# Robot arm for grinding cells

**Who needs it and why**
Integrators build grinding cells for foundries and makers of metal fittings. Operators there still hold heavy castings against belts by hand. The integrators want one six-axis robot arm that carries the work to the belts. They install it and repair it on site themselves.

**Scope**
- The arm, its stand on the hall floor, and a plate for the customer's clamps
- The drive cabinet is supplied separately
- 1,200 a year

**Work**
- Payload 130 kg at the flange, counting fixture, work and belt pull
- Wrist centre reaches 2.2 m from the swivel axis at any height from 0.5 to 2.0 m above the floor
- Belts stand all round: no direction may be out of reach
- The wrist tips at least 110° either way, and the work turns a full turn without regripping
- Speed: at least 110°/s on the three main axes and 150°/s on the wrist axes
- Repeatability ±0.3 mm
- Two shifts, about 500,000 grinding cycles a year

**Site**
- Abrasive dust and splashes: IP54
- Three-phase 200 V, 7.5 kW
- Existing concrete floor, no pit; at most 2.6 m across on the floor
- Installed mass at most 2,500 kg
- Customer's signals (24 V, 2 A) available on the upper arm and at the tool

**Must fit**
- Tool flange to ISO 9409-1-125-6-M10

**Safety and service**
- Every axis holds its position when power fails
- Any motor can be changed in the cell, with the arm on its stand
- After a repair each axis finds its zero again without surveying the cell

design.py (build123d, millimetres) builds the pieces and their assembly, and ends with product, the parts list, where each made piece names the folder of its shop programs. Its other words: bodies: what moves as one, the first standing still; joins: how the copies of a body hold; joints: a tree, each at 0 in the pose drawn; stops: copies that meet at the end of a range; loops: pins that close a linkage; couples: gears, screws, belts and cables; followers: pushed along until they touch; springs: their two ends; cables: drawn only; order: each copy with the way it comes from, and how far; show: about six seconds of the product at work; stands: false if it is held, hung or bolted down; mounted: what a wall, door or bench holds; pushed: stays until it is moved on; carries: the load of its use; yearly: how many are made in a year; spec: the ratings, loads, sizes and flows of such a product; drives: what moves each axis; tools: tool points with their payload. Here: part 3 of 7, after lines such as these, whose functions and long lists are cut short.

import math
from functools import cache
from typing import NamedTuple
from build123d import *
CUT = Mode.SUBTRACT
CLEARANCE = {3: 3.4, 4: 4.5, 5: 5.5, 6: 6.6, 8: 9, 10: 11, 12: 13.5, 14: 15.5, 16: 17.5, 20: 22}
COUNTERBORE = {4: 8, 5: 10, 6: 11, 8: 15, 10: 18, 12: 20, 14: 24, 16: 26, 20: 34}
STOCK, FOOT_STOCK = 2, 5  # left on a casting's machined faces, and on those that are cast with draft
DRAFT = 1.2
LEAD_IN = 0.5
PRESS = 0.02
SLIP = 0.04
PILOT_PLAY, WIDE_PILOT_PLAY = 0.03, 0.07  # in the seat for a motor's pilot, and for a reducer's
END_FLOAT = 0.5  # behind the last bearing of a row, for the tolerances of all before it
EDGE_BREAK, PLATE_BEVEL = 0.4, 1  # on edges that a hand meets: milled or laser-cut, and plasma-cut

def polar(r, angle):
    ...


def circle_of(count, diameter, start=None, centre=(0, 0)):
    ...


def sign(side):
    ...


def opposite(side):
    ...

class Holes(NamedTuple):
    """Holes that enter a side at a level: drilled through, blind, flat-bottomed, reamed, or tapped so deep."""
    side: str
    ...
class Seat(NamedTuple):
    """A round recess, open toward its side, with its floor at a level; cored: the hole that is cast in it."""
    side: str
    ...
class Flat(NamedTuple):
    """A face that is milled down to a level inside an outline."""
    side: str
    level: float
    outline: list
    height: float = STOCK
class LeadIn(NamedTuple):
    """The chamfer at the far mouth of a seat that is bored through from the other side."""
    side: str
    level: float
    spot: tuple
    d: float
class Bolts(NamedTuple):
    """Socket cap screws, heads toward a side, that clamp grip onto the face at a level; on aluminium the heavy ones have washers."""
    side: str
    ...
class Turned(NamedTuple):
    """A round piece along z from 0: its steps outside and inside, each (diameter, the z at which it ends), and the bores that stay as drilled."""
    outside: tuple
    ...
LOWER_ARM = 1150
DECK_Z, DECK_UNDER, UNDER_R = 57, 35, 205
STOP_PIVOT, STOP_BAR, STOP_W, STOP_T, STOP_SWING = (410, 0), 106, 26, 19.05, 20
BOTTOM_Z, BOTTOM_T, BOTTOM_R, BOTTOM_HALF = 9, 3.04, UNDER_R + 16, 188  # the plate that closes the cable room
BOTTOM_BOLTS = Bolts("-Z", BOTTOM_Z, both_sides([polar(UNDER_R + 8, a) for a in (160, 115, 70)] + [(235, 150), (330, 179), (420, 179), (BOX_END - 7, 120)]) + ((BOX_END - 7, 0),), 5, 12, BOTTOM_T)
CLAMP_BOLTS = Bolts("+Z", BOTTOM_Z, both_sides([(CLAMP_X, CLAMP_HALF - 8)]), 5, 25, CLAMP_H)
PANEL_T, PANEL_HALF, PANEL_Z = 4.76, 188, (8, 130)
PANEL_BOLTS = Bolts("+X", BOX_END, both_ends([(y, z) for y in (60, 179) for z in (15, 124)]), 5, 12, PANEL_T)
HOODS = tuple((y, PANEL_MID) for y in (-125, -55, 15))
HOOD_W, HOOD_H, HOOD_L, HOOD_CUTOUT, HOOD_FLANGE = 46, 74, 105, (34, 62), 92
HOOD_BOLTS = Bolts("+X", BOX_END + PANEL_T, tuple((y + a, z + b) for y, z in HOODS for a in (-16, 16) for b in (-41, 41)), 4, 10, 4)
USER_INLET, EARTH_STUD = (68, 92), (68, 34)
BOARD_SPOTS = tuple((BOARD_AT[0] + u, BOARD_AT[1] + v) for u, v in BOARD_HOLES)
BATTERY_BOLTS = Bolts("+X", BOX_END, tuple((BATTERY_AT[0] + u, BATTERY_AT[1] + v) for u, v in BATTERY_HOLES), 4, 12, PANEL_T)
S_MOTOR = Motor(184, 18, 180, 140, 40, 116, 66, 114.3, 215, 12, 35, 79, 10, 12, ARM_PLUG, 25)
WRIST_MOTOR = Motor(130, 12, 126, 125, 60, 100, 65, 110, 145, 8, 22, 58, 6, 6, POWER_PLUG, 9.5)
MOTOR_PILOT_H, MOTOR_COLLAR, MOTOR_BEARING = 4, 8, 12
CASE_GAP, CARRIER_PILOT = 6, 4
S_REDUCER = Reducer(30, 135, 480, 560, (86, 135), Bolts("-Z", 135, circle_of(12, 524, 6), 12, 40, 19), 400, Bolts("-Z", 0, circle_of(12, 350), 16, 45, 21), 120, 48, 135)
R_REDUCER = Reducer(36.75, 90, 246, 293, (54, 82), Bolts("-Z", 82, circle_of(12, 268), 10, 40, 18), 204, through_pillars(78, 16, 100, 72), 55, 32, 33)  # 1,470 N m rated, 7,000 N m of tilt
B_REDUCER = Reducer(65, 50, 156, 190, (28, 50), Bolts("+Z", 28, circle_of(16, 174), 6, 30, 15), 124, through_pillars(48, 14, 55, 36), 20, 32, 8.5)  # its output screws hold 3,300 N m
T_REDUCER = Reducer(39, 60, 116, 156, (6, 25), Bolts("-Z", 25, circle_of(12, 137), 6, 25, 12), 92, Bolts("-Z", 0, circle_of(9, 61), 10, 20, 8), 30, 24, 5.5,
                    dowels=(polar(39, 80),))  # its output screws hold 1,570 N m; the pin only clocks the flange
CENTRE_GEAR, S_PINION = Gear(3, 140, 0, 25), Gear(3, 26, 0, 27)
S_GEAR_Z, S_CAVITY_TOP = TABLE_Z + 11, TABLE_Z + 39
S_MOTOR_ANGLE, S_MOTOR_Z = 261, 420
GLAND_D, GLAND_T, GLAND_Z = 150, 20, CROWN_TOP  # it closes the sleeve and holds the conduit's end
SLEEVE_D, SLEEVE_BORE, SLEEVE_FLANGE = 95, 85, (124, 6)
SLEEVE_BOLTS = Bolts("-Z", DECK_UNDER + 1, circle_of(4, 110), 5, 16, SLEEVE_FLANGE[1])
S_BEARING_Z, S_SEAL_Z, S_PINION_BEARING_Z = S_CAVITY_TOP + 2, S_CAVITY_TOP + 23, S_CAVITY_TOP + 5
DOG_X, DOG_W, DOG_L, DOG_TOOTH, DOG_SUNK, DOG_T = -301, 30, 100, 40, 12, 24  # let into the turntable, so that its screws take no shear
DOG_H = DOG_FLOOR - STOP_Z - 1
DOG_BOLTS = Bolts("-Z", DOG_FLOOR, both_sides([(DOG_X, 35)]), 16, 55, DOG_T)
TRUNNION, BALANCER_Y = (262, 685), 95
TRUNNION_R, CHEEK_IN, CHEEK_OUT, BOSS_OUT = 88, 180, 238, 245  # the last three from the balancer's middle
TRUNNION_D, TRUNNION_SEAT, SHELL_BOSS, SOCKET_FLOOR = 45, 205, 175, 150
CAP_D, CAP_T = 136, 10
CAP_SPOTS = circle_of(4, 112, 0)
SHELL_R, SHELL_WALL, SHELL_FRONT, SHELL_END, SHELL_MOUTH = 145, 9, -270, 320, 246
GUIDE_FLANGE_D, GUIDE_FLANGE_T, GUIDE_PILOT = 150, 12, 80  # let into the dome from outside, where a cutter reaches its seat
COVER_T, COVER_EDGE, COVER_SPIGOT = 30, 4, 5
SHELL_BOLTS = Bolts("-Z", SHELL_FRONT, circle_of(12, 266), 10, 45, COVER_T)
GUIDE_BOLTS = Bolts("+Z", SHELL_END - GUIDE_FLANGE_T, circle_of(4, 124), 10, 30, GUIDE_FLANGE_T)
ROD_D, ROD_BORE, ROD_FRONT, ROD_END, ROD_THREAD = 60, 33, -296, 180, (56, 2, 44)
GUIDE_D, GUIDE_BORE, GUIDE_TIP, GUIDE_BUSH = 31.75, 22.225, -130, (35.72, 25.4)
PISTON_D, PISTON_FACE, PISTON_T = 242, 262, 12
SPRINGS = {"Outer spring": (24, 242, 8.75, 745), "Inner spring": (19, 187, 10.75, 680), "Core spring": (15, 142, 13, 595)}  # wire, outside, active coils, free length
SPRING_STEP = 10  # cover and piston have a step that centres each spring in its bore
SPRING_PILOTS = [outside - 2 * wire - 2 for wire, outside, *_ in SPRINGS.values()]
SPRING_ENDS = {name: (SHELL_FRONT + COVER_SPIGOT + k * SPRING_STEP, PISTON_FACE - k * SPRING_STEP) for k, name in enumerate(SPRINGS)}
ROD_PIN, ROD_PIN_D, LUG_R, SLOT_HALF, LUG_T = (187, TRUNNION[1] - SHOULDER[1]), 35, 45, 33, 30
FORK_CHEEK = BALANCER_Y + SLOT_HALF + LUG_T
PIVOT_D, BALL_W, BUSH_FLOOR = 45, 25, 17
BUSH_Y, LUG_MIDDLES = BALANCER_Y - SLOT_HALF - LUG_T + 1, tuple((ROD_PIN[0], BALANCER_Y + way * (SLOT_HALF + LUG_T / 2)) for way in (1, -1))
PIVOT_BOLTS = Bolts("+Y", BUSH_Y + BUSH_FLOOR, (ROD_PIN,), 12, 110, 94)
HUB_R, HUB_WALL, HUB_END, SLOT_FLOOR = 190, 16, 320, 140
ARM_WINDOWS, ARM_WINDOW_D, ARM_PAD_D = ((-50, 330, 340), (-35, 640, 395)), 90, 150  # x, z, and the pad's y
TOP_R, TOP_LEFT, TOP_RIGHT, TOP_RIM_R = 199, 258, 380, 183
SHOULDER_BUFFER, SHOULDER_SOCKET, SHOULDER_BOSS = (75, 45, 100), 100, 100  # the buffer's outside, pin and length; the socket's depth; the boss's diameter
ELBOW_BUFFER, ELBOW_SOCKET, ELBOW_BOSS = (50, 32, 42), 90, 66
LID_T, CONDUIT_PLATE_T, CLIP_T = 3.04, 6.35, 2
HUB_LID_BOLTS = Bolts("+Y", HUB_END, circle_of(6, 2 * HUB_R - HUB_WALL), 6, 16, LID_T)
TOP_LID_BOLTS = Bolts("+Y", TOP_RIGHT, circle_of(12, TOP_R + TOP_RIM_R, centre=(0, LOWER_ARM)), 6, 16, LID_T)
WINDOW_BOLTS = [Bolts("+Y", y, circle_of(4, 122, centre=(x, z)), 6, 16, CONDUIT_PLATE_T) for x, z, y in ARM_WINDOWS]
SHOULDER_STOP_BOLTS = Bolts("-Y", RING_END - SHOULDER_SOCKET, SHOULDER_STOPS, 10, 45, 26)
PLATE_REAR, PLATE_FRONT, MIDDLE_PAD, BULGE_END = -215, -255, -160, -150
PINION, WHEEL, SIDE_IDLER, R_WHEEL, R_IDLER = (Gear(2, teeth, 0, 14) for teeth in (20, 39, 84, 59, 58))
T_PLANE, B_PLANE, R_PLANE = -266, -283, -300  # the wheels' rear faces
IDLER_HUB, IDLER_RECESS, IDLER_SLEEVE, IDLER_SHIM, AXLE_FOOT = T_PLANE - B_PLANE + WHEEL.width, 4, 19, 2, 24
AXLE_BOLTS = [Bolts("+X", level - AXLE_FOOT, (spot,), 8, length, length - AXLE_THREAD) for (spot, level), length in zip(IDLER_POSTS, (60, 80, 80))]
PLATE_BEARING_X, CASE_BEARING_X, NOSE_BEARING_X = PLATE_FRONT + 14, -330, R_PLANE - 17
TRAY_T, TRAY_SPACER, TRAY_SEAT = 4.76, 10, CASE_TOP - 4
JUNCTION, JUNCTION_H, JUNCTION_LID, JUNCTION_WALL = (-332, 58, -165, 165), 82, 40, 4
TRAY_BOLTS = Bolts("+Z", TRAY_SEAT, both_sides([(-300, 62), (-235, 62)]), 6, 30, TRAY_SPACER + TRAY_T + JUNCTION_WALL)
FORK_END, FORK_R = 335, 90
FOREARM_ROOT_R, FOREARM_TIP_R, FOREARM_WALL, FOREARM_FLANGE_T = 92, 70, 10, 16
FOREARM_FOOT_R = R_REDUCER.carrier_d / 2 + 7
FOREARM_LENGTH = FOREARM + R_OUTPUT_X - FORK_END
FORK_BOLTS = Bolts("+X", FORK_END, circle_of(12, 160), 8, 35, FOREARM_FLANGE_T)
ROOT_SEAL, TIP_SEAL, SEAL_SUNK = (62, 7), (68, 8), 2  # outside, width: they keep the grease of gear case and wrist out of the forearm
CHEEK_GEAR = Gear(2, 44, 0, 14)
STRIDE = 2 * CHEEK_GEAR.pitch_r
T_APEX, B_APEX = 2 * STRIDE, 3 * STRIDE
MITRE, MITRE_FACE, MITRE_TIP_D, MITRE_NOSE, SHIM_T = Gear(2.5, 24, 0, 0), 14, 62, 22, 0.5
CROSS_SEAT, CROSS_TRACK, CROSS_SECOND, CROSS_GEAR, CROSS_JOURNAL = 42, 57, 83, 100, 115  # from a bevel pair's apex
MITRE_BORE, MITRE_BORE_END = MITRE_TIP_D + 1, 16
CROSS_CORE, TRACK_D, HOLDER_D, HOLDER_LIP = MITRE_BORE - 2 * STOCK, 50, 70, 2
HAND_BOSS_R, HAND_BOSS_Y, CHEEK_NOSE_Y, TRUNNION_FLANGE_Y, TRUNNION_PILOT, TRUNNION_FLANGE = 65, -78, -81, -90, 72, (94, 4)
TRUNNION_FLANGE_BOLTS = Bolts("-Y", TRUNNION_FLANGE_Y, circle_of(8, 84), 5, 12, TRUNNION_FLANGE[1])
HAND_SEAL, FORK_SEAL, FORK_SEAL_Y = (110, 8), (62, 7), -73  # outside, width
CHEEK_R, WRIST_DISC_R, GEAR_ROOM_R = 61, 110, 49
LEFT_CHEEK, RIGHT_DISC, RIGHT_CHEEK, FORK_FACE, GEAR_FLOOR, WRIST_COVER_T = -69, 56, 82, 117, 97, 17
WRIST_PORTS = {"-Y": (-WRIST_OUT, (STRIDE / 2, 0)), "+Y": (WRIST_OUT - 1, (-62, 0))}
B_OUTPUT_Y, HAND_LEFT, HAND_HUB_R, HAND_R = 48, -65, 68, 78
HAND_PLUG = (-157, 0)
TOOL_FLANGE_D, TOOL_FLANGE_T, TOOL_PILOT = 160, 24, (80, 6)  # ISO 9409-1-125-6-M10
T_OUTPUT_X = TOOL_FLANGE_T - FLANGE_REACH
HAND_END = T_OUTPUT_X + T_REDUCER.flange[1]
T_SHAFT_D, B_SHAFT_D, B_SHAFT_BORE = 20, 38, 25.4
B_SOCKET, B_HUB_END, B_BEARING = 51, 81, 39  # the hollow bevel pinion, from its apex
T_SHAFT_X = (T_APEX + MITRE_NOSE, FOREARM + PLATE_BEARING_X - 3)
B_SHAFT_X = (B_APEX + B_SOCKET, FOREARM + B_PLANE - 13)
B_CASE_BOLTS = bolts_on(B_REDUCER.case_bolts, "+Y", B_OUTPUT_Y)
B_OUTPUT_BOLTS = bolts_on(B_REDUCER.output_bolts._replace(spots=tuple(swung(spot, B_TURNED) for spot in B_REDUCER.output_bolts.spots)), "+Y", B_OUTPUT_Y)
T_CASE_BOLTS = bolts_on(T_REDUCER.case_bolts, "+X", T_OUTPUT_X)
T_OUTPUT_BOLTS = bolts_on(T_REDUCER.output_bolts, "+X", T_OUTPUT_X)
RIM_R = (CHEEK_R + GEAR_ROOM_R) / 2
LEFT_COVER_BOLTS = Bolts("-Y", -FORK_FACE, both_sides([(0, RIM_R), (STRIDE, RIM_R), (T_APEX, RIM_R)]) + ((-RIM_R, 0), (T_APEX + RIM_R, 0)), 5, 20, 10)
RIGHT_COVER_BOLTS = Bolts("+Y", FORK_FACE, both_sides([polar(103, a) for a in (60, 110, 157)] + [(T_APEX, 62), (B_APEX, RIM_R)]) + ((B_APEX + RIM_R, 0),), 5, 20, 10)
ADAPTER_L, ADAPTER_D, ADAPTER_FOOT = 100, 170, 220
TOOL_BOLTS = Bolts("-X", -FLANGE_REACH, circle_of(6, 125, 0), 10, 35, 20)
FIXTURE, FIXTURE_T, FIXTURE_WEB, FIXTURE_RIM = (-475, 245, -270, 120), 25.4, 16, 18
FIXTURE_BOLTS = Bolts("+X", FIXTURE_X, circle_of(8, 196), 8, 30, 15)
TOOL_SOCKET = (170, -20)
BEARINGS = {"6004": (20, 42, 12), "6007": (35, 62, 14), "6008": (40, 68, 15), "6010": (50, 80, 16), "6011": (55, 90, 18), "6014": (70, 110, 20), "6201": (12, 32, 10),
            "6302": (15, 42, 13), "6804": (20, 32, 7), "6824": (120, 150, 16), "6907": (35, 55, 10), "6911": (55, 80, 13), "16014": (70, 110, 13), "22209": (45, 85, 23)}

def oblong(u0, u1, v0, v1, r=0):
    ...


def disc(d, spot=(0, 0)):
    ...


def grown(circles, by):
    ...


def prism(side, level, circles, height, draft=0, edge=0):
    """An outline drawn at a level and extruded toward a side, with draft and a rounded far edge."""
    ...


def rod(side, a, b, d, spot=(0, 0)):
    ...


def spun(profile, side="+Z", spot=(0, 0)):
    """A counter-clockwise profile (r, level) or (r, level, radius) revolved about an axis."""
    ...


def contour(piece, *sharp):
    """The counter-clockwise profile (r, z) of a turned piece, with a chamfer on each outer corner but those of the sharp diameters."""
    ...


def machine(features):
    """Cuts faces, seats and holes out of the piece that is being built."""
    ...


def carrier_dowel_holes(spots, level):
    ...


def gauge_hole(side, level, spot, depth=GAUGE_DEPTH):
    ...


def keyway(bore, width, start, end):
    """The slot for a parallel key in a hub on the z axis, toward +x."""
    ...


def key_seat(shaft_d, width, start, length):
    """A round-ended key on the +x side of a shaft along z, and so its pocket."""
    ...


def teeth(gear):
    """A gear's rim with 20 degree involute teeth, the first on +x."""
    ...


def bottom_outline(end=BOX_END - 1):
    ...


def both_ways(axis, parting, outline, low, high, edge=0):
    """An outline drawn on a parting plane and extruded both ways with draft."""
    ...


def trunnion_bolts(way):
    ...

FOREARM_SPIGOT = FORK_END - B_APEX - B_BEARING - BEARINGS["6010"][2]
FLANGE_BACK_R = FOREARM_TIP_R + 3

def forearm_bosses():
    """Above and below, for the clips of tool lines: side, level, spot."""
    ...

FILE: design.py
@cache
def forearm_outside():
    root, tip, end = FOREARM_ROOT_R, FOREARM_TIP_R, FOREARM_LENGTH
    spigot = BEARINGS["6010"][1] / 2 + STOCK
    with BuildPart() as arm:
        add(spun([(0, -CARRIER_PILOT - STOCK), (FOREARM_FOOT_R, -CARRIER_PILOT - STOCK), (FOREARM_FOOT_R, 24, 8), (root, 45, 30), (tip, end - FOREARM_FLANGE_T - STOCK, 2.5),
                  (FORK_R, end - FOREARM_FLANGE_T - STOCK), (FORK_R, end + STOCK), (spigot, end + STOCK), (spigot, end + FOREARM_SPIGOT + STOCK), (0, end + FOREARM_SPIGOT + STOCK)]))
        for side, level, spot in forearm_bosses():
            add(prism(side, level - sign(side) * 9, disc(26, spot), 9, 15))
    return arm.part


def forearm_room():
    root, tip, end = FOREARM_ROOT_R - FOREARM_WALL, FOREARM_TIP_R - FOREARM_WALL, FOREARM_LENGTH
    hole, nose = ROOT_SEAL[0] / 2 - STOCK, TIP_SEAL[0] / 2 - STOCK
    return spun([(0, -50), (hole, -50), (hole, 42, 5), (root - 1, 46, 14), (tip + 1, end - 24, 12), (nose, end - 14, 5), (nose, end + 60), (0, end + 60)])


def seal_seat(seal, mouth, way):
    r, floor = seal[0] / 2, mouth + way * (seal[1] + SEAL_SUNK)
    return [(r + LEAD_IN, mouth), (r, mouth + way * LEAD_IN), (r, floor), (0, floor)]


def forearm_ends():
    """What the lathe takes off the two ends and the flange's back, as profiles."""
    end, pilot, spigot, over = FOREARM_LENGTH, (R_REDUCER.carrier_d + 2 * SLIP) / 2, (BEARINGS["6010"][1] - PRESS - SLIP) / 2, FOREARM_FOOT_R + 5
    nose, back = end + FOREARM_SPIGOT, end - FOREARM_FLANGE_T
    return ([(0, -20), (over, -20), (over, -CARRIER_PILOT), (pilot + LEAD_IN, -CARRIER_PILOT), (pilot, LEAD_IN - CARRIER_PILOT), (pilot, 0), *seal_seat(ROOT_SEAL, 0, 1)],
            [*seal_seat(TIP_SEAL, nose, -1)[::-1], (spigot - LEAD_IN, nose), (spigot, nose - LEAD_IN), (spigot, end), (over, end), (over, nose + 10), (0, nose + 10)],
            [(FLANGE_BACK_R, back - 6), (over, back - 6), (over, back), (FLANGE_BACK_R, back)])


def forearm_cuts():
    return [*R_REDUCER.output_bolts._replace(side="-Z").tapped(), *FORK_BOLTS._replace(side="-Z", level=FOREARM_LENGTH).clear(), gauge_hole("-Y", -FOREARM_FOOT_R, (0, 10)),
            *(Holes(side, level, (spot,), 6, 12, "tap", 10) for side, level, spot in forearm_bosses())]


def make_forearm():
    with BuildPart() as arm:
        add(forearm_outside())
        add(forearm_room(), mode=CUT)
        add([spun(profile) for profile in forearm_ends()], mode=CUT)
        machine(forearm_cuts())
    return arm.part


# ================================================================ wrist
def left_cheek():
    return [(0, 0, CHEEK_R), (T_APEX, 0, CHEEK_R)]


def right_cheek():
    return [(0, 0, WRIST_DISC_R), (150, -170, -98), (B_APEX, 0, CHEEK_R), (150, 170, -98)]


HOLDER_X = T_APEX + CROSS_SEAT - HOLDER_LIP
HOLDER_SEAT = Seat("+X", HOLDER_X, (0, 0), HOLDER_D - PRESS, 17, HOLDER_D - 2 * STOCK, False)  # the cast funnel leads into it
TRUNNION_BORE = Seat("+Y", -GEAR_FLOOR - 1, (0, 0), TRUNNION_PILOT, GEAR_FLOOR + 1 + CHEEK_NOSE_Y, TRUNNION_PILOT - 2 * STOCK, False)  # in line with the bend reducer's seat


@cache
def fork_outside():
    face = FORK_FACE + STOCK
    with BuildPart() as fork:
        add(spun([(0, 128), (46, 146, 30), (70, 215, 200), (FORK_R, 300, 60), (FORK_R, FORK_END + STOCK), (0, FORK_END + STOCK)], "X"))
        add(prism("+Y", -face, left_cheek(), face + LEFT_CHEEK, edge=8))
        add(prism("-Y", LEFT_CHEEK + 1, disc(2 * HAND_BOSS_R + 22), LEFT_CHEEK + 1 - CHEEK_NOSE_Y, 20, 4), mode=CUT)
        add(prism("-Y", face, right_cheek(), face - RIGHT_CHEEK, edge=8))
        add(prism("-Y", RIGHT_CHEEK + 12, disc(2 * WRIST_DISC_R - 2), RIGHT_CHEEK + 12 - RIGHT_DISC, edge=8))
        add(prism("-Y", RIGHT_CHEEK + 12, [(60, 0, 62), (T_APEX + 20, 0, 50)], RIGHT_CHEEK + 10 - RIGHT_DISC, edge=8))  # the right cheek's neck
        add(rod("Y", LEFT_CHEEK - 10, 0, 102, (T_APEX, 0)))
        add(prism("+Y", 0, [(T_APEX + 4, 0, 44), (B_APEX, 0, 54)], RIGHT_CHEEK + 10))
    return fork.part


@cache
def fork_room():
    """The rooms for bevel gears, spur gears and the bend reducer."""
    shoulder, out = B_OUTPUT_Y + B_REDUCER.flange[0], FORK_FACE + 20
    web = HOLDER_D / 2 - STOCK
    with BuildPart() as room:
        add(spun([(0, 140), (36, 150, 10), (40, 200), (web, HOLDER_X - 6), (web, HOLDER_X + 12), (44, HOLDER_X + 20), (44, B_APEX + 20), (37.5, B_APEX + B_BEARING - 4),
                  (37.5, FORK_END + 40), (0, FORK_END + 40)], "X"))
        add(prism("+Y", -out, [(0, 0, GEAR_ROOM_R), (T_APEX, 0, GEAR_ROOM_R)], out - GEAR_FLOOR, edge=2))
        add(prism("-Y", out, [(0, 0, GEAR_ROOM_R), (B_APEX, 0, GEAR_ROOM_R)], out - GEAR_FLOOR, edge=2))
        for way, x in ((-1, T_APEX), (1, B_APEX)):
            add([rod("Y", way * 6, way * out, CROSS_CORE, (x, 0)), rod("Y", way * (CROSS_TRACK + 3), way * out, 72, (x, 0))])
        add(rod("Y", -out, LEFT_CHEEK + 10, TRUNNION_BORE.cored))
        add(rod("Y", shoulder + STOCK, out, B_REDUCER.flange_d + 4))
        add(rod("Y", RIGHT_DISC - 10, out, B_REDUCER.body_d - 6))
    return room.part

def cross_seat(side, spot, height, cored=CROSS_CORE):
    """For the bearing right behind a mitre gear."""
    return Seat(side, sign(side) * CROSS_SEAT, spot, BEARINGS["6008"][1] - PRESS, height, cored)


def mitre_bore(side, spot, mouth=CROSS_SEAT):
    """Round a mitre gear, in line with its bearing's seat."""
    return Seat(side, sign(side) * MITRE_BORE_END, spot, MITRE_BORE, mouth - MITRE_BORE_END, CROSS_CORE, False)


FORK_BORES = {side: mitre_bore(side, (x, 0)) for side, x in (("-Y", T_APEX), ("+Y", B_APEX))}


def fork_cuts():
    shoulder, bore, height = B_OUTPUT_Y + B_REDUCER.flange[0], BEARINGS["6010"][1] - PRESS, CROSS_TRACK + 3 - CROSS_SEAT
    return [Flat("-Y", -FORK_FACE, grown(left_cheek(), 18)), cross_seat("-Y", (T_APEX, 0), height), *TRUNNION_FLANGE_BOLTS.tapped(CHEEK_NOSE_Y - TRUNNION_FLANGE_Y),
            Seat("-Y", TRUNNION_FLANGE_Y, (0, 0), TRUNNION_FLANGE[0] + 1, GEAR_FLOOR + TRUNNION_FLANGE_Y + 1, TRUNNION_BORE.cored, False), LeadIn("-Y", TRUNNION_FLANGE_Y, (0, 0), TRUNNION_PILOT),
            Flat("+Y", FORK_FACE, grown(right_cheek(), 18)), Seat("+Y", shoulder, (0, 0), B_REDUCER.flange_d + 2, STOCK + 1, 150, False),
            Seat("+Y", RIGHT_DISC - 1, (0, 0), B_REDUCER.body_d + WIDE_PILOT_PLAY, shoulder - RIGHT_DISC + 1, 150), cross_seat("+Y", (B_APEX, 0), height),
            Flat("+X", FORK_END, disc(2 * FORK_R + 30)), Seat("+X", B_APEX + B_BEARING, (0, 0), bore, FORK_END - B_APEX - B_BEARING, 72),
            *B_CASE_BOLTS.tapped(shoulder - RIGHT_DISC), *LEFT_COVER_BOLTS.tapped(), *RIGHT_COVER_BOLTS.tapped(), *FORK_BOLTS.tapped(),
            *(Holes(side, sign(side) * FORK_FACE, cover_dowels(side), 5, 10, "ream") for side in ("-Y", "+Y")), gauge_hole("+Z", CHEEK_R, (0, TRUNNION_FLANGE_Y), 7)]


def make_wrist_fork():
    with BuildPart() as fork:
        add(fork_outside())
        add(fork_room(), mode=CUT)
        machine([HOLDER_SEAT, TRUNNION_BORE, *FORK_BORES.values(), *fork_cuts()])
    return fork.part


def cover_dowels(side):
    return ((STRIDE / 2, RIM_R), (1.5 * STRIDE, -RIM_R)) if side == "-Y" else (polar(103, 135), (2.5 * STRIDE, -RIM_R - 2))


def cover_shafts(side):
    """Where a cheek's cover carries a bearing, and where an idler's pin."""
    return (((0, 0), (T_APEX, 0)), ((STRIDE, 0),)) if side == "-Y" else (((0, 0), (B_APEX, 0)), ((STRIDE, 0), (2 * STRIDE, 0)))


@cache
def wrist_cover_casting(side):
    way, outline = sign(side), left_cheek() if side == "-Y" else right_cheek()
    with BuildPart() as cover:
        add(prism(side, way * (FORK_FACE - STOCK), outline, STOCK + 11, 3, 3))
        add(prism(side, way * (FORK_FACE + 10), [(0, 0, 42), (cover_shafts(side)[0][1][0], 0, 36)], WRIST_COVER_T - 10, 35))
        if way > 0:
            add(prism(side, FORK_FACE + 10, disc(176), WRIST_COVER_T - 11, 45))
    return cover.part


def wrist_cover_cuts(side):
    way, inside, (shafts, pins) = sign(side), opposite(side), cover_shafts(side)
    outline, bolts = (left_cheek(), LEFT_COVER_BOLTS) if way < 0 else (right_cheek(), RIGHT_COVER_BOLTS)
    floor, (port_level, port) = CROSS_JOURNAL + BEARINGS["6302"][2], WRIST_PORTS[side]
    return [Flat(inside, way * FORK_FACE, grown(outline, 18)),
            *(Seat(inside, way * floor, spot, BEARINGS["6302"][1] - PRESS, floor - FORK_FACE) for spot in shafts),
            *(Seat(inside, way * (floor + 1), spot, 34, 1, 0, False) for spot in shafts),
            Holes(inside, way * FORK_FACE, pins, 12, WRIST_COVER_T + 3, "ream"), Holes(inside, way * FORK_FACE, cover_dowels(side), 5, 14, "ream"), *bolts.clear(2),
            Holes(side, port_level, (port,), 10, WRIST_COVER_T + 6, "tap", WRIST_COVER_T + 3)]


def wrist_cover(side):
    with BuildPart() as cover:
        add(wrist_cover_casting(side))
        machine(wrist_cover_cuts(side))
    return cover.part


def make_left_wrist_cover():
    return wrist_cover("-Y")


def make_right_wrist_cover():
    return wrist_cover("+Y")


@cache
def hand_outside():
    right = B_OUTPUT_Y + CARRIER_PILOT
    with BuildPart() as hand:
        add(both_ways("Y", 0, [(0, 0, HAND_HUB_R), (-92, 0, 52)], HAND_LEFT, right, 3))
        add(prism("-Y", HAND_LEFT + 6, disc(2 * HAND_BOSS_R), HAND_LEFT + 6 - HAND_BOSS_Y + STOCK, DRAFT))
        add(spun([(0, HAND_END - STOCK), (HAND_R, HAND_END - STOCK), (HAND_R, -150, 12), (66, -134, 30), (50, -114, 15), (48, -60), (0, -60)], "X"))
    return hand.part


@cache
def hand_room():
    """The rooms for the last bevel pair and the twist reducer."""
    with BuildPart() as room:
        add(spun([(0, HAND_END - 40), (55, HAND_END - 40), (55, HAND_END + 9), (60, HAND_END + 12), (60, -139), (43, -126), (40, -114), (CROSS_CORE / 2, -110), (CROSS_CORE / 2, -5), (0, -5)], "X"))
        add(prism("+Y", HAND_BOSS_Y - 30, disc(CROSS_CORE), 80))
        add(prism("+Y", -36, disc(68), 36 + 34, edge=3))
    return room.part


HAND_BORES = [mitre_bore("-Y", (0, 0)), mitre_bore("-X", (0, 0), 111), cross_seat("-X", (0, 0), 70, MITRE_BORE)]


def hand_cuts():
    return [Seat("+Y", B_OUTPUT_Y, (0, 0), B_REDUCER.carrier_d + WIDE_PILOT_PLAY, CARRIER_PILOT),
            Flat("-Y", HAND_BOSS_Y, disc(2 * HAND_BOSS_R + 20)), Seat("-Y", -CROSS_TRACK, (0, 0), BEARINGS["16014"][1] - PRESS, -CROSS_TRACK - HAND_BOSS_Y, CROSS_CORE),
            Seat("-Y", 1 - CROSS_TRACK, (0, 0), 100, 1, CROSS_CORE, False), cross_seat("-Y", (0, 0), CROSS_TRACK - 1 - CROSS_SEAT),
            Flat("-X", HAND_END, disc(2 * HAND_R + 30)), Seat("-X", HAND_END + 13, (0, 0), T_REDUCER.body_d + WIDE_PILOT_PLAY, 13, 110), *B_OUTPUT_BOLTS.tapped(), *T_CASE_BOLTS.tapped(),
            Holes("+Z", HAND_HUB_R + 1, ((0, 0),), 10, 38, "tap", 12), Holes("-Z", -HAND_R - 1, (HAND_PLUG,), 10, 22, "tap", 15),
            gauge_hole("+Z", HAND_HUB_R, (0, HAND_LEFT + 14)), gauge_hole("+Z", HAND_R, (HAND_END + 10, 0))]


def make_hand():
    with BuildPart() as hand:
        add(hand_outside())
        add(hand_room(), mode=CUT)
        machine([*HAND_BORES, *hand_cuts()])
    return hand.part


# ================================================================ turned pieces
def seat_d(bearing):
    return BEARINGS[bearing][0] + PRESS / 2


def sliding_d(bearing):
    """For an inner ring that no anvil can reach."""
    return BEARINGS[bearing][0] - PRESS


def turned(piece, *features):
    with BuildPart() as part:
        add(spun(contour(piece)))
        machine(features)
    return part.part


def geared(piece, gear, key=None, holes=()):
    """A turned hub and web with its keyway (bore, width, from, to), its holes and its toothed rim."""
    web = tuple((gear.root_d - 2 if d == gear.tip_d else d, z) for d, z in piece.outside)
    with BuildPart() as wheel:
        add(spun(contour(piece._replace(outside=web))))
        if key:
            add(keyway(*key), mode=CUT)
        machine(holes)
        add(teeth(gear))
    return wheel.part


def lightened(gear, d, circle):
    return [Holes("+Z", gear.start + gear.width, circle_of(6, circle), d, gear.width + 2, "flat")]


def pinion(gear, start, motor, shank, nose):
    """A pinion on a socket for the motor's keyed shaft, held by a screw in the shaft's end; shank and nose: its steps before and after the teeth."""
    socket, end, screw = motor.shaft - MOTOR_COLLAR, start + gear.width, motor.end_screw
    length = max(end + nose[-1][1], socket + 2 * screw + 4)
    outside = (*((d, start - back) for d, back in shank), (gear.tip_d, end), *((d, end + on) for d, on in nose[:-1]), (nose[-1][0], length))
    inside = ((motor.shaft_d + PRESS, socket), (CLEARANCE[screw], socket + screw + 2), (COUNTERBORE[screw], length))
    return Turned(outside, inside, (CLEARANCE[screw], COUNTERBORE[screw])), gear._replace(start=start), (motor.shaft_d, motor.key, 0, socket - 7)


def wrist_pinion(pad, face, nose=((26, 1.5),)):
    return pinion(PINION, pad - MOTOR_COLLAR - face, WRIST_MOTOR, [(34, 0)], nose)


def idler_blank(gear, recess=0):
    """Round two bearings with a rib between them."""
    _, outside, width = BEARINGS["6004"]
    length = recess + IDLER_HUB
    return Turned(((gear.tip_d, gear.width), (56, length)), ((outside - PRESS, recess + width), (36, length - width), (outside - PRESS, length))), gear


def end_bolt(motor):
    return Bolts("+Z", motor.shaft, ((0, 0),), motor.end_screw, {6: 20, 12: 35}[motor.end_screw], motor.end_screw + 2)


S_MOUTH = S_MOTOR_Z - MOTOR_COLLAR
S_PINION_START = S_MOUTH - S_GEAR_Z - CENTRE_GEAR.width - 1
S_COLLAR = S_PINION_BEARING_Z - S_MOUTH + S_PINION_START
# The circlip takes the swivel pinion's bearing down into its sliding seat; DIN 471
CIRCLIP_D, CIRCLIP_T, CIRCLIP_GROOVE = 52, 2, 2.15
CIRCLIP_Z = S_PINION_START - S_COLLAR - BEARINGS["6011"][2]
T_HUB, B_HUB = PLATE_BEARING_X - T_PLANE, 38
GEARS = {  # blank, teeth, keyway, holes
    "Swivel pinion": pinion(S_PINION, S_PINION_START, S_MOTOR, [(54, S_COLLAR + 26), (seat_d("6011"), S_COLLAR), (62, 0)], [(55, 1.5)]),
    "Roll pinion": wrist_pinion(MIDDLE_PAD, R_PLANE, [(25, 2.5), (BEARINGS["6004"][0] - PRESS, 14.5)]),
    "Bend pinion": wrist_pinion(PLATE_REAR, B_PLANE),
    "Twist pinion": wrist_pinion(PLATE_REAR, T_PLANE),
    "Roll idler": idler_blank(R_IDLER, IDLER_RECESS),
    "Side idler": (*idler_blank(SIDE_IDLER), None, lightened(SIDE_IDLER, 32, 108)),
    "Twist wheel": (Turned(((seat_d("6007"), 14), (44, T_HUB), (WHEEL.tip_d, T_HUB + 14), (41, T_HUB + 17), (sliding_d("6907"), T_HUB + 27)), ((T_SHAFT_D + 2 * PRESS, T_HUB + 27),)),
                    WHEEL._replace(start=T_HUB), (T_SHAFT_D, 6, 0, T_HUB + 27)),
    "Bend wheel": (Turned(((WHEEL.tip_d, 14), (62, 17), (sliding_d("6911"), 30), (52, B_HUB)), ((BEARINGS["6907"][1] - PRESS, 10), (48, 12), (B_SHAFT_D + PRESS, B_HUB))),
                   WHEEL, (B_SHAFT_D, 6, 12, B_HUB)),
    "Roll wheel": (Turned(((R_WHEEL.tip_d, 14), (96, 24), (80, 30), (seat_d("6014"), 50)), ((BEARINGS["6911"][1] - PRESS, 13), (71, 15), (R_REDUCER.input_d + PRESS, 50))),
                   R_WHEEL, (R_REDUCER.input_d, 10, 15, 50)),
    "Cheek gear": (Turned(((CHEEK_GEAR.tip_d, CHEEK_GEAR.width),), ((T_SHAFT_D, CHEEK_GEAR.width),)), CHEEK_GEAR, (T_SHAFT_D, 6, 0, CHEEK_GEAR.width)),
    "Idler": (Turned(((CHEEK_GEAR.tip_d, CHEEK_GEAR.width),), ((27, 4), (BEARINGS["6201"][1] - PRESS, CHEEK_GEAR.width))), CHEEK_GEAR),
}


def make_swivel_pinion():
    with BuildPart() as part:
        add(geared(*GEARS["Swivel pinion"]))
        add(tube(60, CIRCLIP_D, CIRCLIP_GROOVE).moved(Pos(0, 0, CIRCLIP_Z - CIRCLIP_GROOVE)), mode=CUT)
    return part.part


def make_roll_idler():
    return geared(*GEARS["Roll idler"])


def make_side_idler():
    return geared(*GEARS["Side idler"])


def axle_blank(spacer, bolts):
    length, bores = AXLE_FOOT + spacer + IDLER_HUB + 3, (CLEARANCE[bolts.size], COUNTERBORE[bolts.size])
    return Turned(((seat_d("6004"), length - 2.8), (25, length)), tuple(zip(bores, (bolts.grip, length))), bores)


ROLL_AXLE, IDLER_AXLE = axle_blank(IDLER_SHIM, AXLE_BOLTS[0]), axle_blank(IDLER_SLEEVE, AXLE_BOLTS[1])


def make_roll_axle():
    return turned(ROLL_AXLE)


def make_idler_axle():
    return turned(IDLER_AXLE)


def make_roll_pinion():
    return geared(*GEARS["Roll pinion"])


def make_bend_pinion():
    return geared(*GEARS["Bend pinion"])


def make_twist_pinion():
    return geared(*GEARS["Twist pinion"])


CENTRE_BORE = Seat("+Z", -LEAD_IN, (0, 0), S_REDUCER.input_d - PRESS, CENTRE_GEAR.width + LEAD_IN)
CENTRE_KEYWAY = (S_REDUCER.input_d, 10, 0, CENTRE_GEAR.width)
CENTRE_WINDOWS = lightened(CENTRE_GEAR, 70, 280)[0]
PULLER_HOLES = Bolts("+Z", CENTRE_GEAR.width, circle_of(6, 340, 0), 10, 0, 0).tapped(CENTRE_GEAR.width)[0]  # they also hold the blank on the router


def make_centre_gear():
    with BuildPart() as wheel:
        add(rod("Z", 0, CENTRE_GEAR.width, CENTRE_GEAR.root_d - 2))
        machine([CENTRE_BORE, CENTRE_WINDOWS, PULLER_HOLES])
        add(keyway(*CENTRE_KEYWAY), mode=CUT)
        add(teeth(CENTRE_GEAR))
    return wheel.part


def make_twist_wheel():
    return geared(*GEARS["Twist wheel"])


def make_bend_wheel():
    return geared(*GEARS["Bend wheel"])


def make_roll_wheel():
    return geared(*GEARS["Roll wheel"])


def make_cheek_gear():
    return geared(*GEARS["Cheek gear"])


def make_idler():
    return geared(*GEARS["Idler"])


SLEEVE_Z = DECK_UNDER + 1 - SLEEVE_FLANGE[1]
SLEEVE_L = GLAND_Z - 3 - SLEEVE_Z
CABLE_SLEEVE = Turned((SLEEVE_FLANGE, (SLEEVE_D - SLIP, SLEEVE_L)), ((SLEEVE_BORE, SLEEVE_L),))
SLEEVE_HOLES = SLEEVE_BOLTS._replace(level=SLEEVE_FLANGE[1]).clear()
LINER_BORE, LINER_LIP, LINER_COLLAR, LINER_MOUTH = 75, 1, 2, 4
LINER_L = LINER_LIP + SLEEVE_L + LINER_COLLAR
CABLE_LINER = Turned(((SLEEVE_BORE - 0.4, LINER_L - 25), (SLEEVE_BORE + 4 * PRESS, LINER_L - LINER_COLLAR), (SLEEVE_D - 2, LINER_L)), ((LINER_BORE, LINER_L),))


def make_cable_sleeve():
    return turned(CABLE_SLEEVE, *SLEEVE_HOLES)


def liner_profile():
    return [(r, z, LINER_MOUTH) if 2 * r == LINER_BORE else (r, z) for r, z in contour(CABLE_LINER, LINER_BORE)]


def make_cable_liner():
    """It hangs in the sleeve by its collar, and the leads slide over its rounded mouths."""
    with BuildPart() as liner:
        add(spun(liner_profile()))
    return liner.part


CROSS_SHAFT = Turned(tuple((d, z - MITRE_NOSE) for d, z in (
    (T_SHAFT_D + PRESS, CROSS_SEAT), (seat_d("6008"), CROSS_TRACK), (TRACK_D - PRESS, CROSS_SECOND), (seat_d("6008"), CROSS_SECOND + BEARINGS["6008"][2]), (30, CROSS_GEAR),
    (T_SHAFT_D + PRESS, CROSS_JOURNAL), (seat_d("6302"), CROSS_JOURNAL + BEARINGS["6302"][2]))))
SHORT_KEY, LONG_KEY, TWIST_KEY = 14, 22, 36  # the short ones lie in pressed hubs; in those that slide on, a key's flank takes about 50 MPa at peak torque
CROSS_KEYS = ((3, SHORT_KEY), (CROSS_GEAR - MITRE_NOSE + 0.5, SHORT_KEY))  # start, length
INPUT_SHAFT = Turned((*CROSS_SHAFT.outside[:-2], (T_SHAFT_D + PRESS, CROSS_GEAR - MITRE_NOSE + TWIST_KEY + 5)))
INPUT_KEYS = (CROSS_KEYS[0], (CROSS_GEAR - MITRE_NOSE + 2.5, TWIST_KEY))


def keyed(blank, d, keys):
    with BuildPart() as shaft:
        add(blank)
        add([key_seat(d, 6, *key) for key in keys], mode=CUT)
    return shaft.part


def make_cross_shaft():
    return keyed(spun(contour(CROSS_SHAFT)), T_SHAFT_D, CROSS_KEYS)


def make_twist_input_shaft():
    return keyed(spun(contour(INPUT_SHAFT)), T_SHAFT_D, INPUT_KEYS)


# The twist shaft runs in a bearing right behind its mitre gear; the spacer carries the gear's thrust on to the next
TWIST_BEARING_X, SPACER_X = B_APEX + B_SOCKET - 0.2, T_APEX + CROSS_SEAT + BEARINGS["6004"][2]
SPACER_L = TWIST_BEARING_X - BEARINGS["6804"][2] - SPACER_X
SPACER_D, SPACER_WALL = 23.812, 1.6  # 15/16 inch tube
SPACER_BORE = SPACER_D - 2 * SPACER_WALL
T_SHAFT_L, B_SHAFT_L = T_SHAFT_X[1] - T_SHAFT_X[0], B_SHAFT_X[1] - B_SHAFT_X[0]
T_SHAFT_KEYS, B_SHAFT_KEYS = ((3, SHORT_KEY), (T_SHAFT_L - TWIST_KEY - 6, TWIST_KEY)), ((3, LONG_KEY), (B_SHAFT_L - LONG_KEY - 2, LONG_KEY))
T_SHAFT_BAR, T_SHAFT_LEAD = 20.637, (0.15, 1)  # too long for the lathe, so its steps and tapered leads are only as deep as a wheel grinds
TWIST_ROD = Turned(tuple((d, x - T_SHAFT_X[0]) for d, x in (  # its bearings go on from the near end, over a relief
    (seat_d("6004"), SPACER_X), (T_SHAFT_D - 0.2, SPACER_X + SPACER_L), (seat_d("6804"), TWIST_BEARING_X), (T_SHAFT_BAR, T_SHAFT_X[1] - 50), (seat_d("6804"), T_SHAFT_X[1]))))
BEND_TUBE = Turned(((B_SHAFT_D, B_SHAFT_L),), ((B_SHAFT_BORE, B_SHAFT_L),), (B_SHAFT_BORE,))
BEARING_HOLDER = Turned(((HOLDER_D, HOLDER_LIP + BEARINGS["6004"][2]),), ((37, HOLDER_LIP), (BEARINGS["6004"][1] - PRESS, HOLDER_LIP + BEARINGS["6004"][2])))
# The twist reducer's case holds this sleeve against the last shaft's outer bearing, which takes the mitre gear's thrust
THRUST_SLEEVE_X = T_OUTPUT_X + T_REDUCER.length
THRUST_SLEEVE_L = -CROSS_SECOND - BEARINGS["6008"][2] - THRUST_SLEEVE_X - 0.1
THRUST_SLEEVE = Turned(((T_REDUCER.body_d - 4, 3), (BEARINGS["6008"][1] - 0.1, THRUST_SLEEVE_L)), ((61, THRUST_SLEEVE_L),))
HOLDER_HOLES, THRUST_HOLES = Holes("-Z", 0, circle_of(8, 56), 6, BEARING_HOLDER.length + 1), Holes("-Z", 0, circle_of(6, 88), 8, 4)  # for the grease
BEND_TRUNNION_Y = -CROSS_TRACK - END_FLOAT
BEND_TRUNNION_L = BEND_TRUNNION_Y - TRUNNION_FLANGE_BOLTS.under_head
BEND_TRUNNION = Turned(((BEARINGS["16014"][0] - PRESS, BEND_TRUNNION_Y - CHEEK_NOSE_Y - 1), (TRUNNION_PILOT - PRESS, BEND_TRUNNION_Y - TRUNNION_FLANGE_Y), (TRUNNION_FLANGE[0], BEND_TRUNNION_L)),
                       ((TRACK_D + 4, BEND_TRUNNION_Y - FORK_SEAL_Y), (FORK_SEAL[0], BEND_TRUNNION_L)))
BEND_TRUNNION_HOLES = TRUNNION_FLANGE_BOLTS._replace(side="+Z", level=BEND_TRUNNION_L - TRUNNION_FLANGE[1]).clear()


def twist_shaft_profile():
    (drop, lead), ((near, _), *steps, (far, _), _, _) = T_SHAFT_LEAD, contour(TWIST_ROD, *(d for d, _ in TWIST_ROD.outside))
    return [(0, 0), (near - drop, 0), (near, lead), *steps, (far, T_SHAFT_L - lead), (far - drop, T_SHAFT_L), (0, T_SHAFT_L)]


def make_twist_shaft():
    return keyed(spun(twist_shaft_profile()), T_SHAFT_D, T_SHAFT_KEYS)


def make_twist_spacer():
    return tube(SPACER_D, SPACER_BORE, SPACER_L)


def make_bend_shaft():
    return keyed(spun(contour(BEND_TUBE)), B_SHAFT_D, B_SHAFT_KEYS)


def make_bearing_holder():
    return turned(BEARING_HOLDER, HOLDER_HOLES)


def make_thrust_sleeve():
    return turned(THRUST_SLEEVE, THRUST_HOLES)


def make_bend_trunnion():
    return turned(BEND_TRUNNION, *BEND_TRUNNION_HOLES)


def stop_pin(buffer, socket):
    """A screw draws it to the bottom of its socket; its head keeps the buffer on, and is smaller than the buffer when that is squeezed."""
    _, d, length = buffer
    return Turned(((d - SLIP, socket + length), (d + 5, socket + length + 4)))


SHOULDER_PIN, ELBOW_PIN = stop_pin(SHOULDER_BUFFER, SHOULDER_SOCKET), stop_pin(ELBOW_BUFFER, ELBOW_SOCKET)
STOP_PIN_THREAD = SHOULDER_STOP_BOLTS._replace(side="-Z", level=0, spots=((0, 0),)).tapped()


def make_shoulder_stop_pin():
    return turned(SHOULDER_PIN, *STOP_PIN_THREAD)


def make_elbow_stop_pin():
    return turned(ELBOW_PIN, *STOP_PIN_THREAD)


TRUNNION_HEAD = TRUNNION_SEAT + BEARINGS["22209"][2] - SOCKET_FLOOR
TRUNNION_PIN = Turned(((TRUNNION_D - SLIP, TRUNNION_SEAT - SOCKET_FLOOR), (seat_d("22209"), TRUNNION_HEAD), (53, TRUNNION_HEAD + 6)),
                      ((CLEARANCE[12], trunnion_bolts(1).grip), (COUNTERBORE[12], TRUNNION_HEAD + 6)), (CLEARANCE[12], COUNTERBORE[12]))
CAP_SPIGOT = BOSS_OUT - TRUNNION_SEAT - BEARINGS["22209"][2]
CAP_FACE = CAP_SPIGOT + CAP_T + 2
TRUNNION_CAP = Turned(((BEARINGS["22209"][1] - 0.1, CAP_SPIGOT), (CAP_D, CAP_SPIGOT + CAP_T), (98, CAP_FACE), (72, CAP_FACE + 3)), ((72, 10), (0, CAP_FACE), (46, CAP_FACE + 3)))
CAP_HOLES = [*Bolts("+Z", CAP_SPIGOT, CAP_SPOTS, 6, 16, 4).clear(CAP_T - 4), Holes("+Z", CAP_FACE, ((0, 0),), 10, 25, "tap", 22)]


def make_trunnion_pin():
    return turned(TRUNNION_PIN)


def make_trunnion_cap():
    return turned(TRUNNION_CAP, *CAP_HOLES)


ROD_BUSH, WIPER, WIPER_FLOOR = (65, 20), (68, 8), 21  # outside, length
COVER_L = COVER_T + COVER_SPIGOT + len(SPRINGS) * SPRING_STEP
BALANCER_COVER = Turned(((2 * SHELL_R, COVER_T), (SHELL_MOUTH, COVER_T + COVER_SPIGOT), *((d, COVER_T + COVER_SPIGOT + k * SPRING_STEP) for k, d in enumerate(SPRING_PILOTS, 1))),
                        ((WIPER[0], WIPER_FLOOR), (ROD_D + 1, COVER_L - ROD_BUSH[1]), (ROD_BUSH[0], COVER_L)))
COVER_HOLES = SHELL_BOLTS._replace(level=COVER_T).clear()


def cover_profile():
    profile = contour(BALANCER_COVER)
    return [(SHELL_R, 0, COVER_EDGE)] + profile[2:]


def make_balancer_cover():
    with BuildPart() as cover:
        add(spun(cover_profile()))
        machine(COVER_HOLES)
    return cover.part


ROD_L, EYE_THREAD, EYE_SHANK, PISTON_HUB = ROD_END - ROD_FRONT, (36, 3, 70), 130, 140
PULL_ROD = Turned(((ROD_D - SLIP, ROD_L - ROD_THREAD[2] - 6), (ROD_THREAD[0], ROD_L)), ((EYE_THREAD[0], EYE_THREAD[2]), (ROD_BORE, ROD_L - 90), (GUIDE_BUSH[0], ROD_L)), (EYE_THREAD[0], ROD_BORE))
PISTON_L = PISTON_FACE + PISTON_T - PISTON_HUB
PISTON = Turned((*[(d, PISTON_L - PISTON_T - k * SPRING_STEP) for k, d in enumerate([*SPRING_PILOTS, 84])][::-1], (PISTON_D, PISTON_L)),
                ((ROD_THREAD[0], ROD_END - PISTON_HUB), (ROD_D + 4, PISTON_L)), ROD_THREAD[:1])
# The piston rests on the guide flange until the rod is pinned, so the pin goes in free of load with the arm at its dead centre.
PISTON_REST, ROD_NUT_H = 3, 18
GUIDE_FOOT = PISTON_FACE + PISTON_T + PISTON_REST
GUIDE_FACE = GUIDE_BOLTS.level - GUIDE_FOOT
GUIDE_SEAT_D, GUIDE_SOCKET, GUIDE_VENT, GUIDE_END = 31.5, GUIDE_FACE - 4, 8, SHELL_END - GUIDE_FOOT
GUIDE_FLANGE = Turned(((GUIDE_PILOT, GUIDE_FACE), (GUIDE_FLANGE_D, GUIDE_END)), ((GUIDE_SEAT_D - 4 * PRESS, GUIDE_SOCKET), (GUIDE_VENT, GUIDE_FACE + 1), (72, GUIDE_END)), (GUIDE_VENT,))
GUIDE_L = GUIDE_FOOT + GUIDE_SOCKET - GUIDE_TIP
GUIDE_TUBE = Turned(((GUIDE_D, GUIDE_L - GUIDE_SOCKET - 2), (GUIDE_SEAT_D, GUIDE_L)))
GUIDE_HOLES = GUIDE_BOLTS._replace(level=GUIDE_FACE).clear()
PIVOT_Y = PIVOT_BOLTS.level + 1
PIVOT_L, BUSH_L = FORK_CHEEK - PIVOT_Y, BALANCER_Y - BALL_W / 2 - BUSH_Y
PIVOT_PIN = Turned(((ROD_PIN_D - PRESS, BALANCER_Y + BALL_W / 2 - PIVOT_Y), (PIVOT_D - SLIP, PIVOT_L)),
                   ((CLEARANCE[12], PIVOT_BOLTS.under_head - PIVOT_Y), (COUNTERBORE[12], PIVOT_L)), (CLEARANCE[12], COUNTERBORE[12]))
PIVOT_BUSH = Turned(((PIVOT_D - SLIP, BUSH_L),), ((0, BUSH_FLOOR), (ROD_PIN_D, BUSH_L)))
BUSH_THREAD = PIVOT_BOLTS._replace(side="-Z", level=0, spots=((0, 0),)).tapped(BUSH_FLOOR)


def make_pull_rod():
    return turned(PULL_ROD)


def make_piston():
    return turned(PISTON)


def make_guide_flange():
    return turned(GUIDE_FLANGE, *GUIDE_HOLES)


def make_guide_tube():
    with BuildPart() as guide:
        add([rod("Z", 0, end, d) for d, end in GUIDE_TUBE.outside])
        add(rod("Z", 0, GUIDE_L, GUIDE_BORE), mode=CUT)
    return guide.part


def make_pivot_pin():
    return turned(PIVOT_PIN)


def make_pivot_bush():
    return turned(PIVOT_BUSH, *BUSH_THREAD)


def tube(outside, bore, length):
    with BuildPart() as part:
        with BuildSketch():
            Circle(outside / 2)
            Circle(bore / 2, mode=CUT)
        extrude(amount=length)
    return part.part


def spring(name):
    (wire, outside, *_), (start, end) = SPRINGS[name], SPRING_ENDS[name]
    return tube(outside, outside - 2 * wire, end - start)


def make_outer_spring():
    return spring("Outer spring")


def make_inner_spring():
    return spring("Inner spring")


def make_core_spring():
    return spring("Core spring")


FLANGE_L = TOOL_FLANGE_T + CARRIER_PILOT
TOOL_FLANGE = Turned(((TOOL_FLANGE_D, FLANGE_L),), ((T_REDUCER.carrier_d + SLIP, CARRIER_PILOT), (0, FLANGE_L - TOOL_PILOT[1]), (TOOL_PILOT[0], FLANGE_L)))
TOOL_DOWEL = (polar(62.5, 30),)
FLANGE_PIN = tuple((u, -v) for u, v in T_REDUCER.dowels)  # flange and carrier lie face to face
FLANGE_HOLES = [*T_OUTPUT_BOLTS._replace(side="+Z", level=CARRIER_PILOT).clear(T_OUTPUT_BOLTS.size), *TOOL_BOLTS._replace(side="+Z", level=FLANGE_L).tapped(),
                carrier_dowel_holes(FLANGE_PIN, CARRIER_PILOT), Holes("+Z", FLANGE_L, TOOL_DOWEL, 10, 13, "ream"), gauge_hole("-Y", -TOOL_FLANGE_D / 2, (0, FLANGE_L / 2))]
ADAPTER_SPIGOT = TOOL_PILOT[1] - 1

ADAPTER_END = ADAPTER_SPIGOT + ADAPTER_L
ADAPTER = Turned(((TOOL_PILOT[0] - SLIP, ADAPTER_SPIGOT), (ADAPTER_D, ADAPTER_END - FIXTURE_BOLTS.grip), (ADAPTER_FOOT, ADAPTER_END)),
                 ((40, ADAPTER_SPIGOT + TOOL_BOLTS.grip), (146, ADAPTER_END)))
ADAPTER_HOLES = [*TOOL_BOLTS._replace(side="+Z", level=ADAPTER_SPIGOT).clear(), Holes("-Z", ADAPTER_SPIGOT, TOOL_DOWEL, 10, 24, "ream"),
                 Holes("+Z", ADAPTER_END, FIXTURE_BOLTS.spots, CLEARANCE[8], 18)]


def make_tool_flange():
    return turned(TOOL_FLANGE, *FLANGE_HOLES)


def make_adapter():
    return turned(ADAPTER, *ADAPTER_HOLES)


# ================================================================ milled and flat pieces
STOP_OUTLINE = [(0, 0, 22), (-21.5, STOP_W / 2 + 6, -6), (-STOP_BAR, 0, STOP_W / 2), (-21.5, -STOP_W / 2 - 6, -6)]
STOP_HOLE = Holes("+Z", STOP_T, ((0, 0),), 20, STOP_T + 3, "ream")


def make_stop_bar():
    with BuildPart() as bar:
        add(prism("+Z", 0, STOP_OUTLINE, STOP_T))
        machine([STOP_HOLE])
    return bar.part


DOG_WINGS = [oblong(*sorted((way * DOG_TOOTH / 2, way * (DOG_L / 2 + 4))), -DOG_W / 2 - 9, DOG_W / 2 + 9, 8) for way in (-1, 1)]
DOG_OUTLINE = oblong(-DOG_L / 2, DOG_L / 2, -DOG_W / 2, DOG_W / 2, 8)
DOG_CUTS = [*(Flat("+Z", DOG_T, wing, DOG_H - DOG_T) for wing in DOG_WINGS), *DOG_BOLTS._replace(side="+Z", level=0, spots=tuple((y, 0) for _, y in DOG_BOLTS.spots)).clear()]


def make_stop_dog():
    """It meets the bar over its whole thickness; the bar is the weaker of the two, and is renewed after a crash."""
    with BuildPart() as dog:
        add(prism("+Z", 0, DOG_OUTLINE, DOG_H))
        machine(DOG_CUTS)
    return dog.part


FIXTURE_RIB = -372
FIXTURE_POCKETS = [oblong(u0, u1, FIXTURE[2] + FIXTURE_RIM, FIXTURE[3] - FIXTURE_RIM // 3, 10)
                   for u0, u1 in ((FIXTURE[0] + FIXTURE_RIM, FIXTURE_RIB - 6), (FIXTURE_RIB + 6, FIXTURE[1] - FIXTURE_RIM))]
FIXTURE_PORTS, FIXTURE_PORT_D = ((-415, 45), (-415, -195)), 48
FIXTURE_HOLES = [Holes("+Z", FIXTURE_WEB, tuple((y, z) for y in (-440, -412) for z in (-20, -55, -90, -125)), 9, FIXTURE_WEB + 3),
                 *FIXTURE_BOLTS._replace(side="+Z", level=FIXTURE_WEB).tapped(FIXTURE_WEB), Holes("+Z", FIXTURE_WEB, (TOOL_SOCKET,), 10, FIXTURE_WEB + 6, "tap", FIXTURE_WEB + 3)]


def make_fixture_plate():
    with BuildPart() as plate:
        add(prism("+Z", 0, oblong(*FIXTURE, 8), FIXTURE_T))
        for pocket in FIXTURE_POCKETS:
            add(prism("+Z", FIXTURE_WEB, pocket, FIXTURE_T), mode=CUT)
        machine([Holes("+Z", FIXTURE_WEB, FIXTURE_PORTS, FIXTURE_PORT_D, FIXTURE_WEB), *FIXTURE_HOLES])
    return plate.part


class Sheet(NamedTuple):
    """A flat cut piece: outline, thickness, cut-outs, and threads (spots, size)."""
    outline: list
    thickness: float
    cutouts: list
    threads: tuple = ()


def clearance(spots, size, origin=(0, 0)):
    return [disc(CLEARANCE[size], (u - origin[0], v - origin[1])) for u, v in spots]


CLIP_OFFSET, CLIP_X = 38, 108
SHEETS = {
    "Connector plate": Sheet(oblong(-PANEL_HALF, PANEL_HALF, *PANEL_Z, 4), PANEL_T,
                             [*clearance(PANEL_BOLTS.spots, 5), *clearance(BOARD_SPOTS, 3), *clearance(BATTERY_BOLTS.spots, 4), *clearance((EARTH_STUD,), 6),
                              *(oblong(y - HOOD_CUTOUT[0] / 2, y + HOOD_CUTOUT[0] / 2, z - HOOD_CUTOUT[1] / 2, z + HOOD_CUTOUT[1] / 2, 3) for y, z in HOODS),
                              disc(20.5, USER_INLET)], ((HOOD_BOLTS.spots, 4),)),
    "Hub lid": Sheet(disc(2 * HUB_R - 2), LID_T, clearance(HUB_LID_BOLTS.spots, 6)),
    "Elbow lid": Sheet(disc(2 * TOP_R - 2), LID_T, clearance(TOP_LID_BOLTS.spots, 6, (0, LOWER_ARM))),
    "Conduit plate": Sheet([(0, 0, ARM_PAD_D / 2 - 1), (CLIP_X - 4, 0, 20)], CONDUIT_PLATE_T, clearance(WINDOW_BOLTS[0].spots, 6, ARM_WINDOWS[0][:2]), ((((CLIP_X - CLIP_OFFSET, 0),), 6),)),
    "Box tray": Sheet(oblong(JUNCTION[0] + 8, JUNCTION[1] - 8, JUNCTION[2] + 8, JUNCTION[3] - 8, 12), TRAY_T, clearance(TRAY_BOLTS.spots, 6)),
    "Bottom plate": Sheet(bottom_outline(), BOTTOM_T, clearance(BOTTOM_BOLTS.spots, 5), ((CLAMP_BOLTS.spots, CLAMP_BOLTS.size),)),
}


def flat(sheet, rim=0):
    """rim: the bevel round its outer face."""
    with BuildPart() as plate:
        add(prism("+Z", 0, sheet.outline, sheet.thickness))
        if rim:
            chamfer(plate.edges().group_by(Axis.Z)[-1], rim)
        add([prism("+Z", 0, cutout, sheet.thickness) for cutout in sheet.cutouts], mode=CUT)
        machine([Holes("+Z", sheet.thickness, spots, size, sheet.thickness) for spots, size in sheet.threads])
    return plate.part


def make_connector_plate():
    return flat(SHEETS["Connector plate"], EDGE_BREAK)


def make_bottom_plate():
    return flat(SHEETS["Bottom plate"])
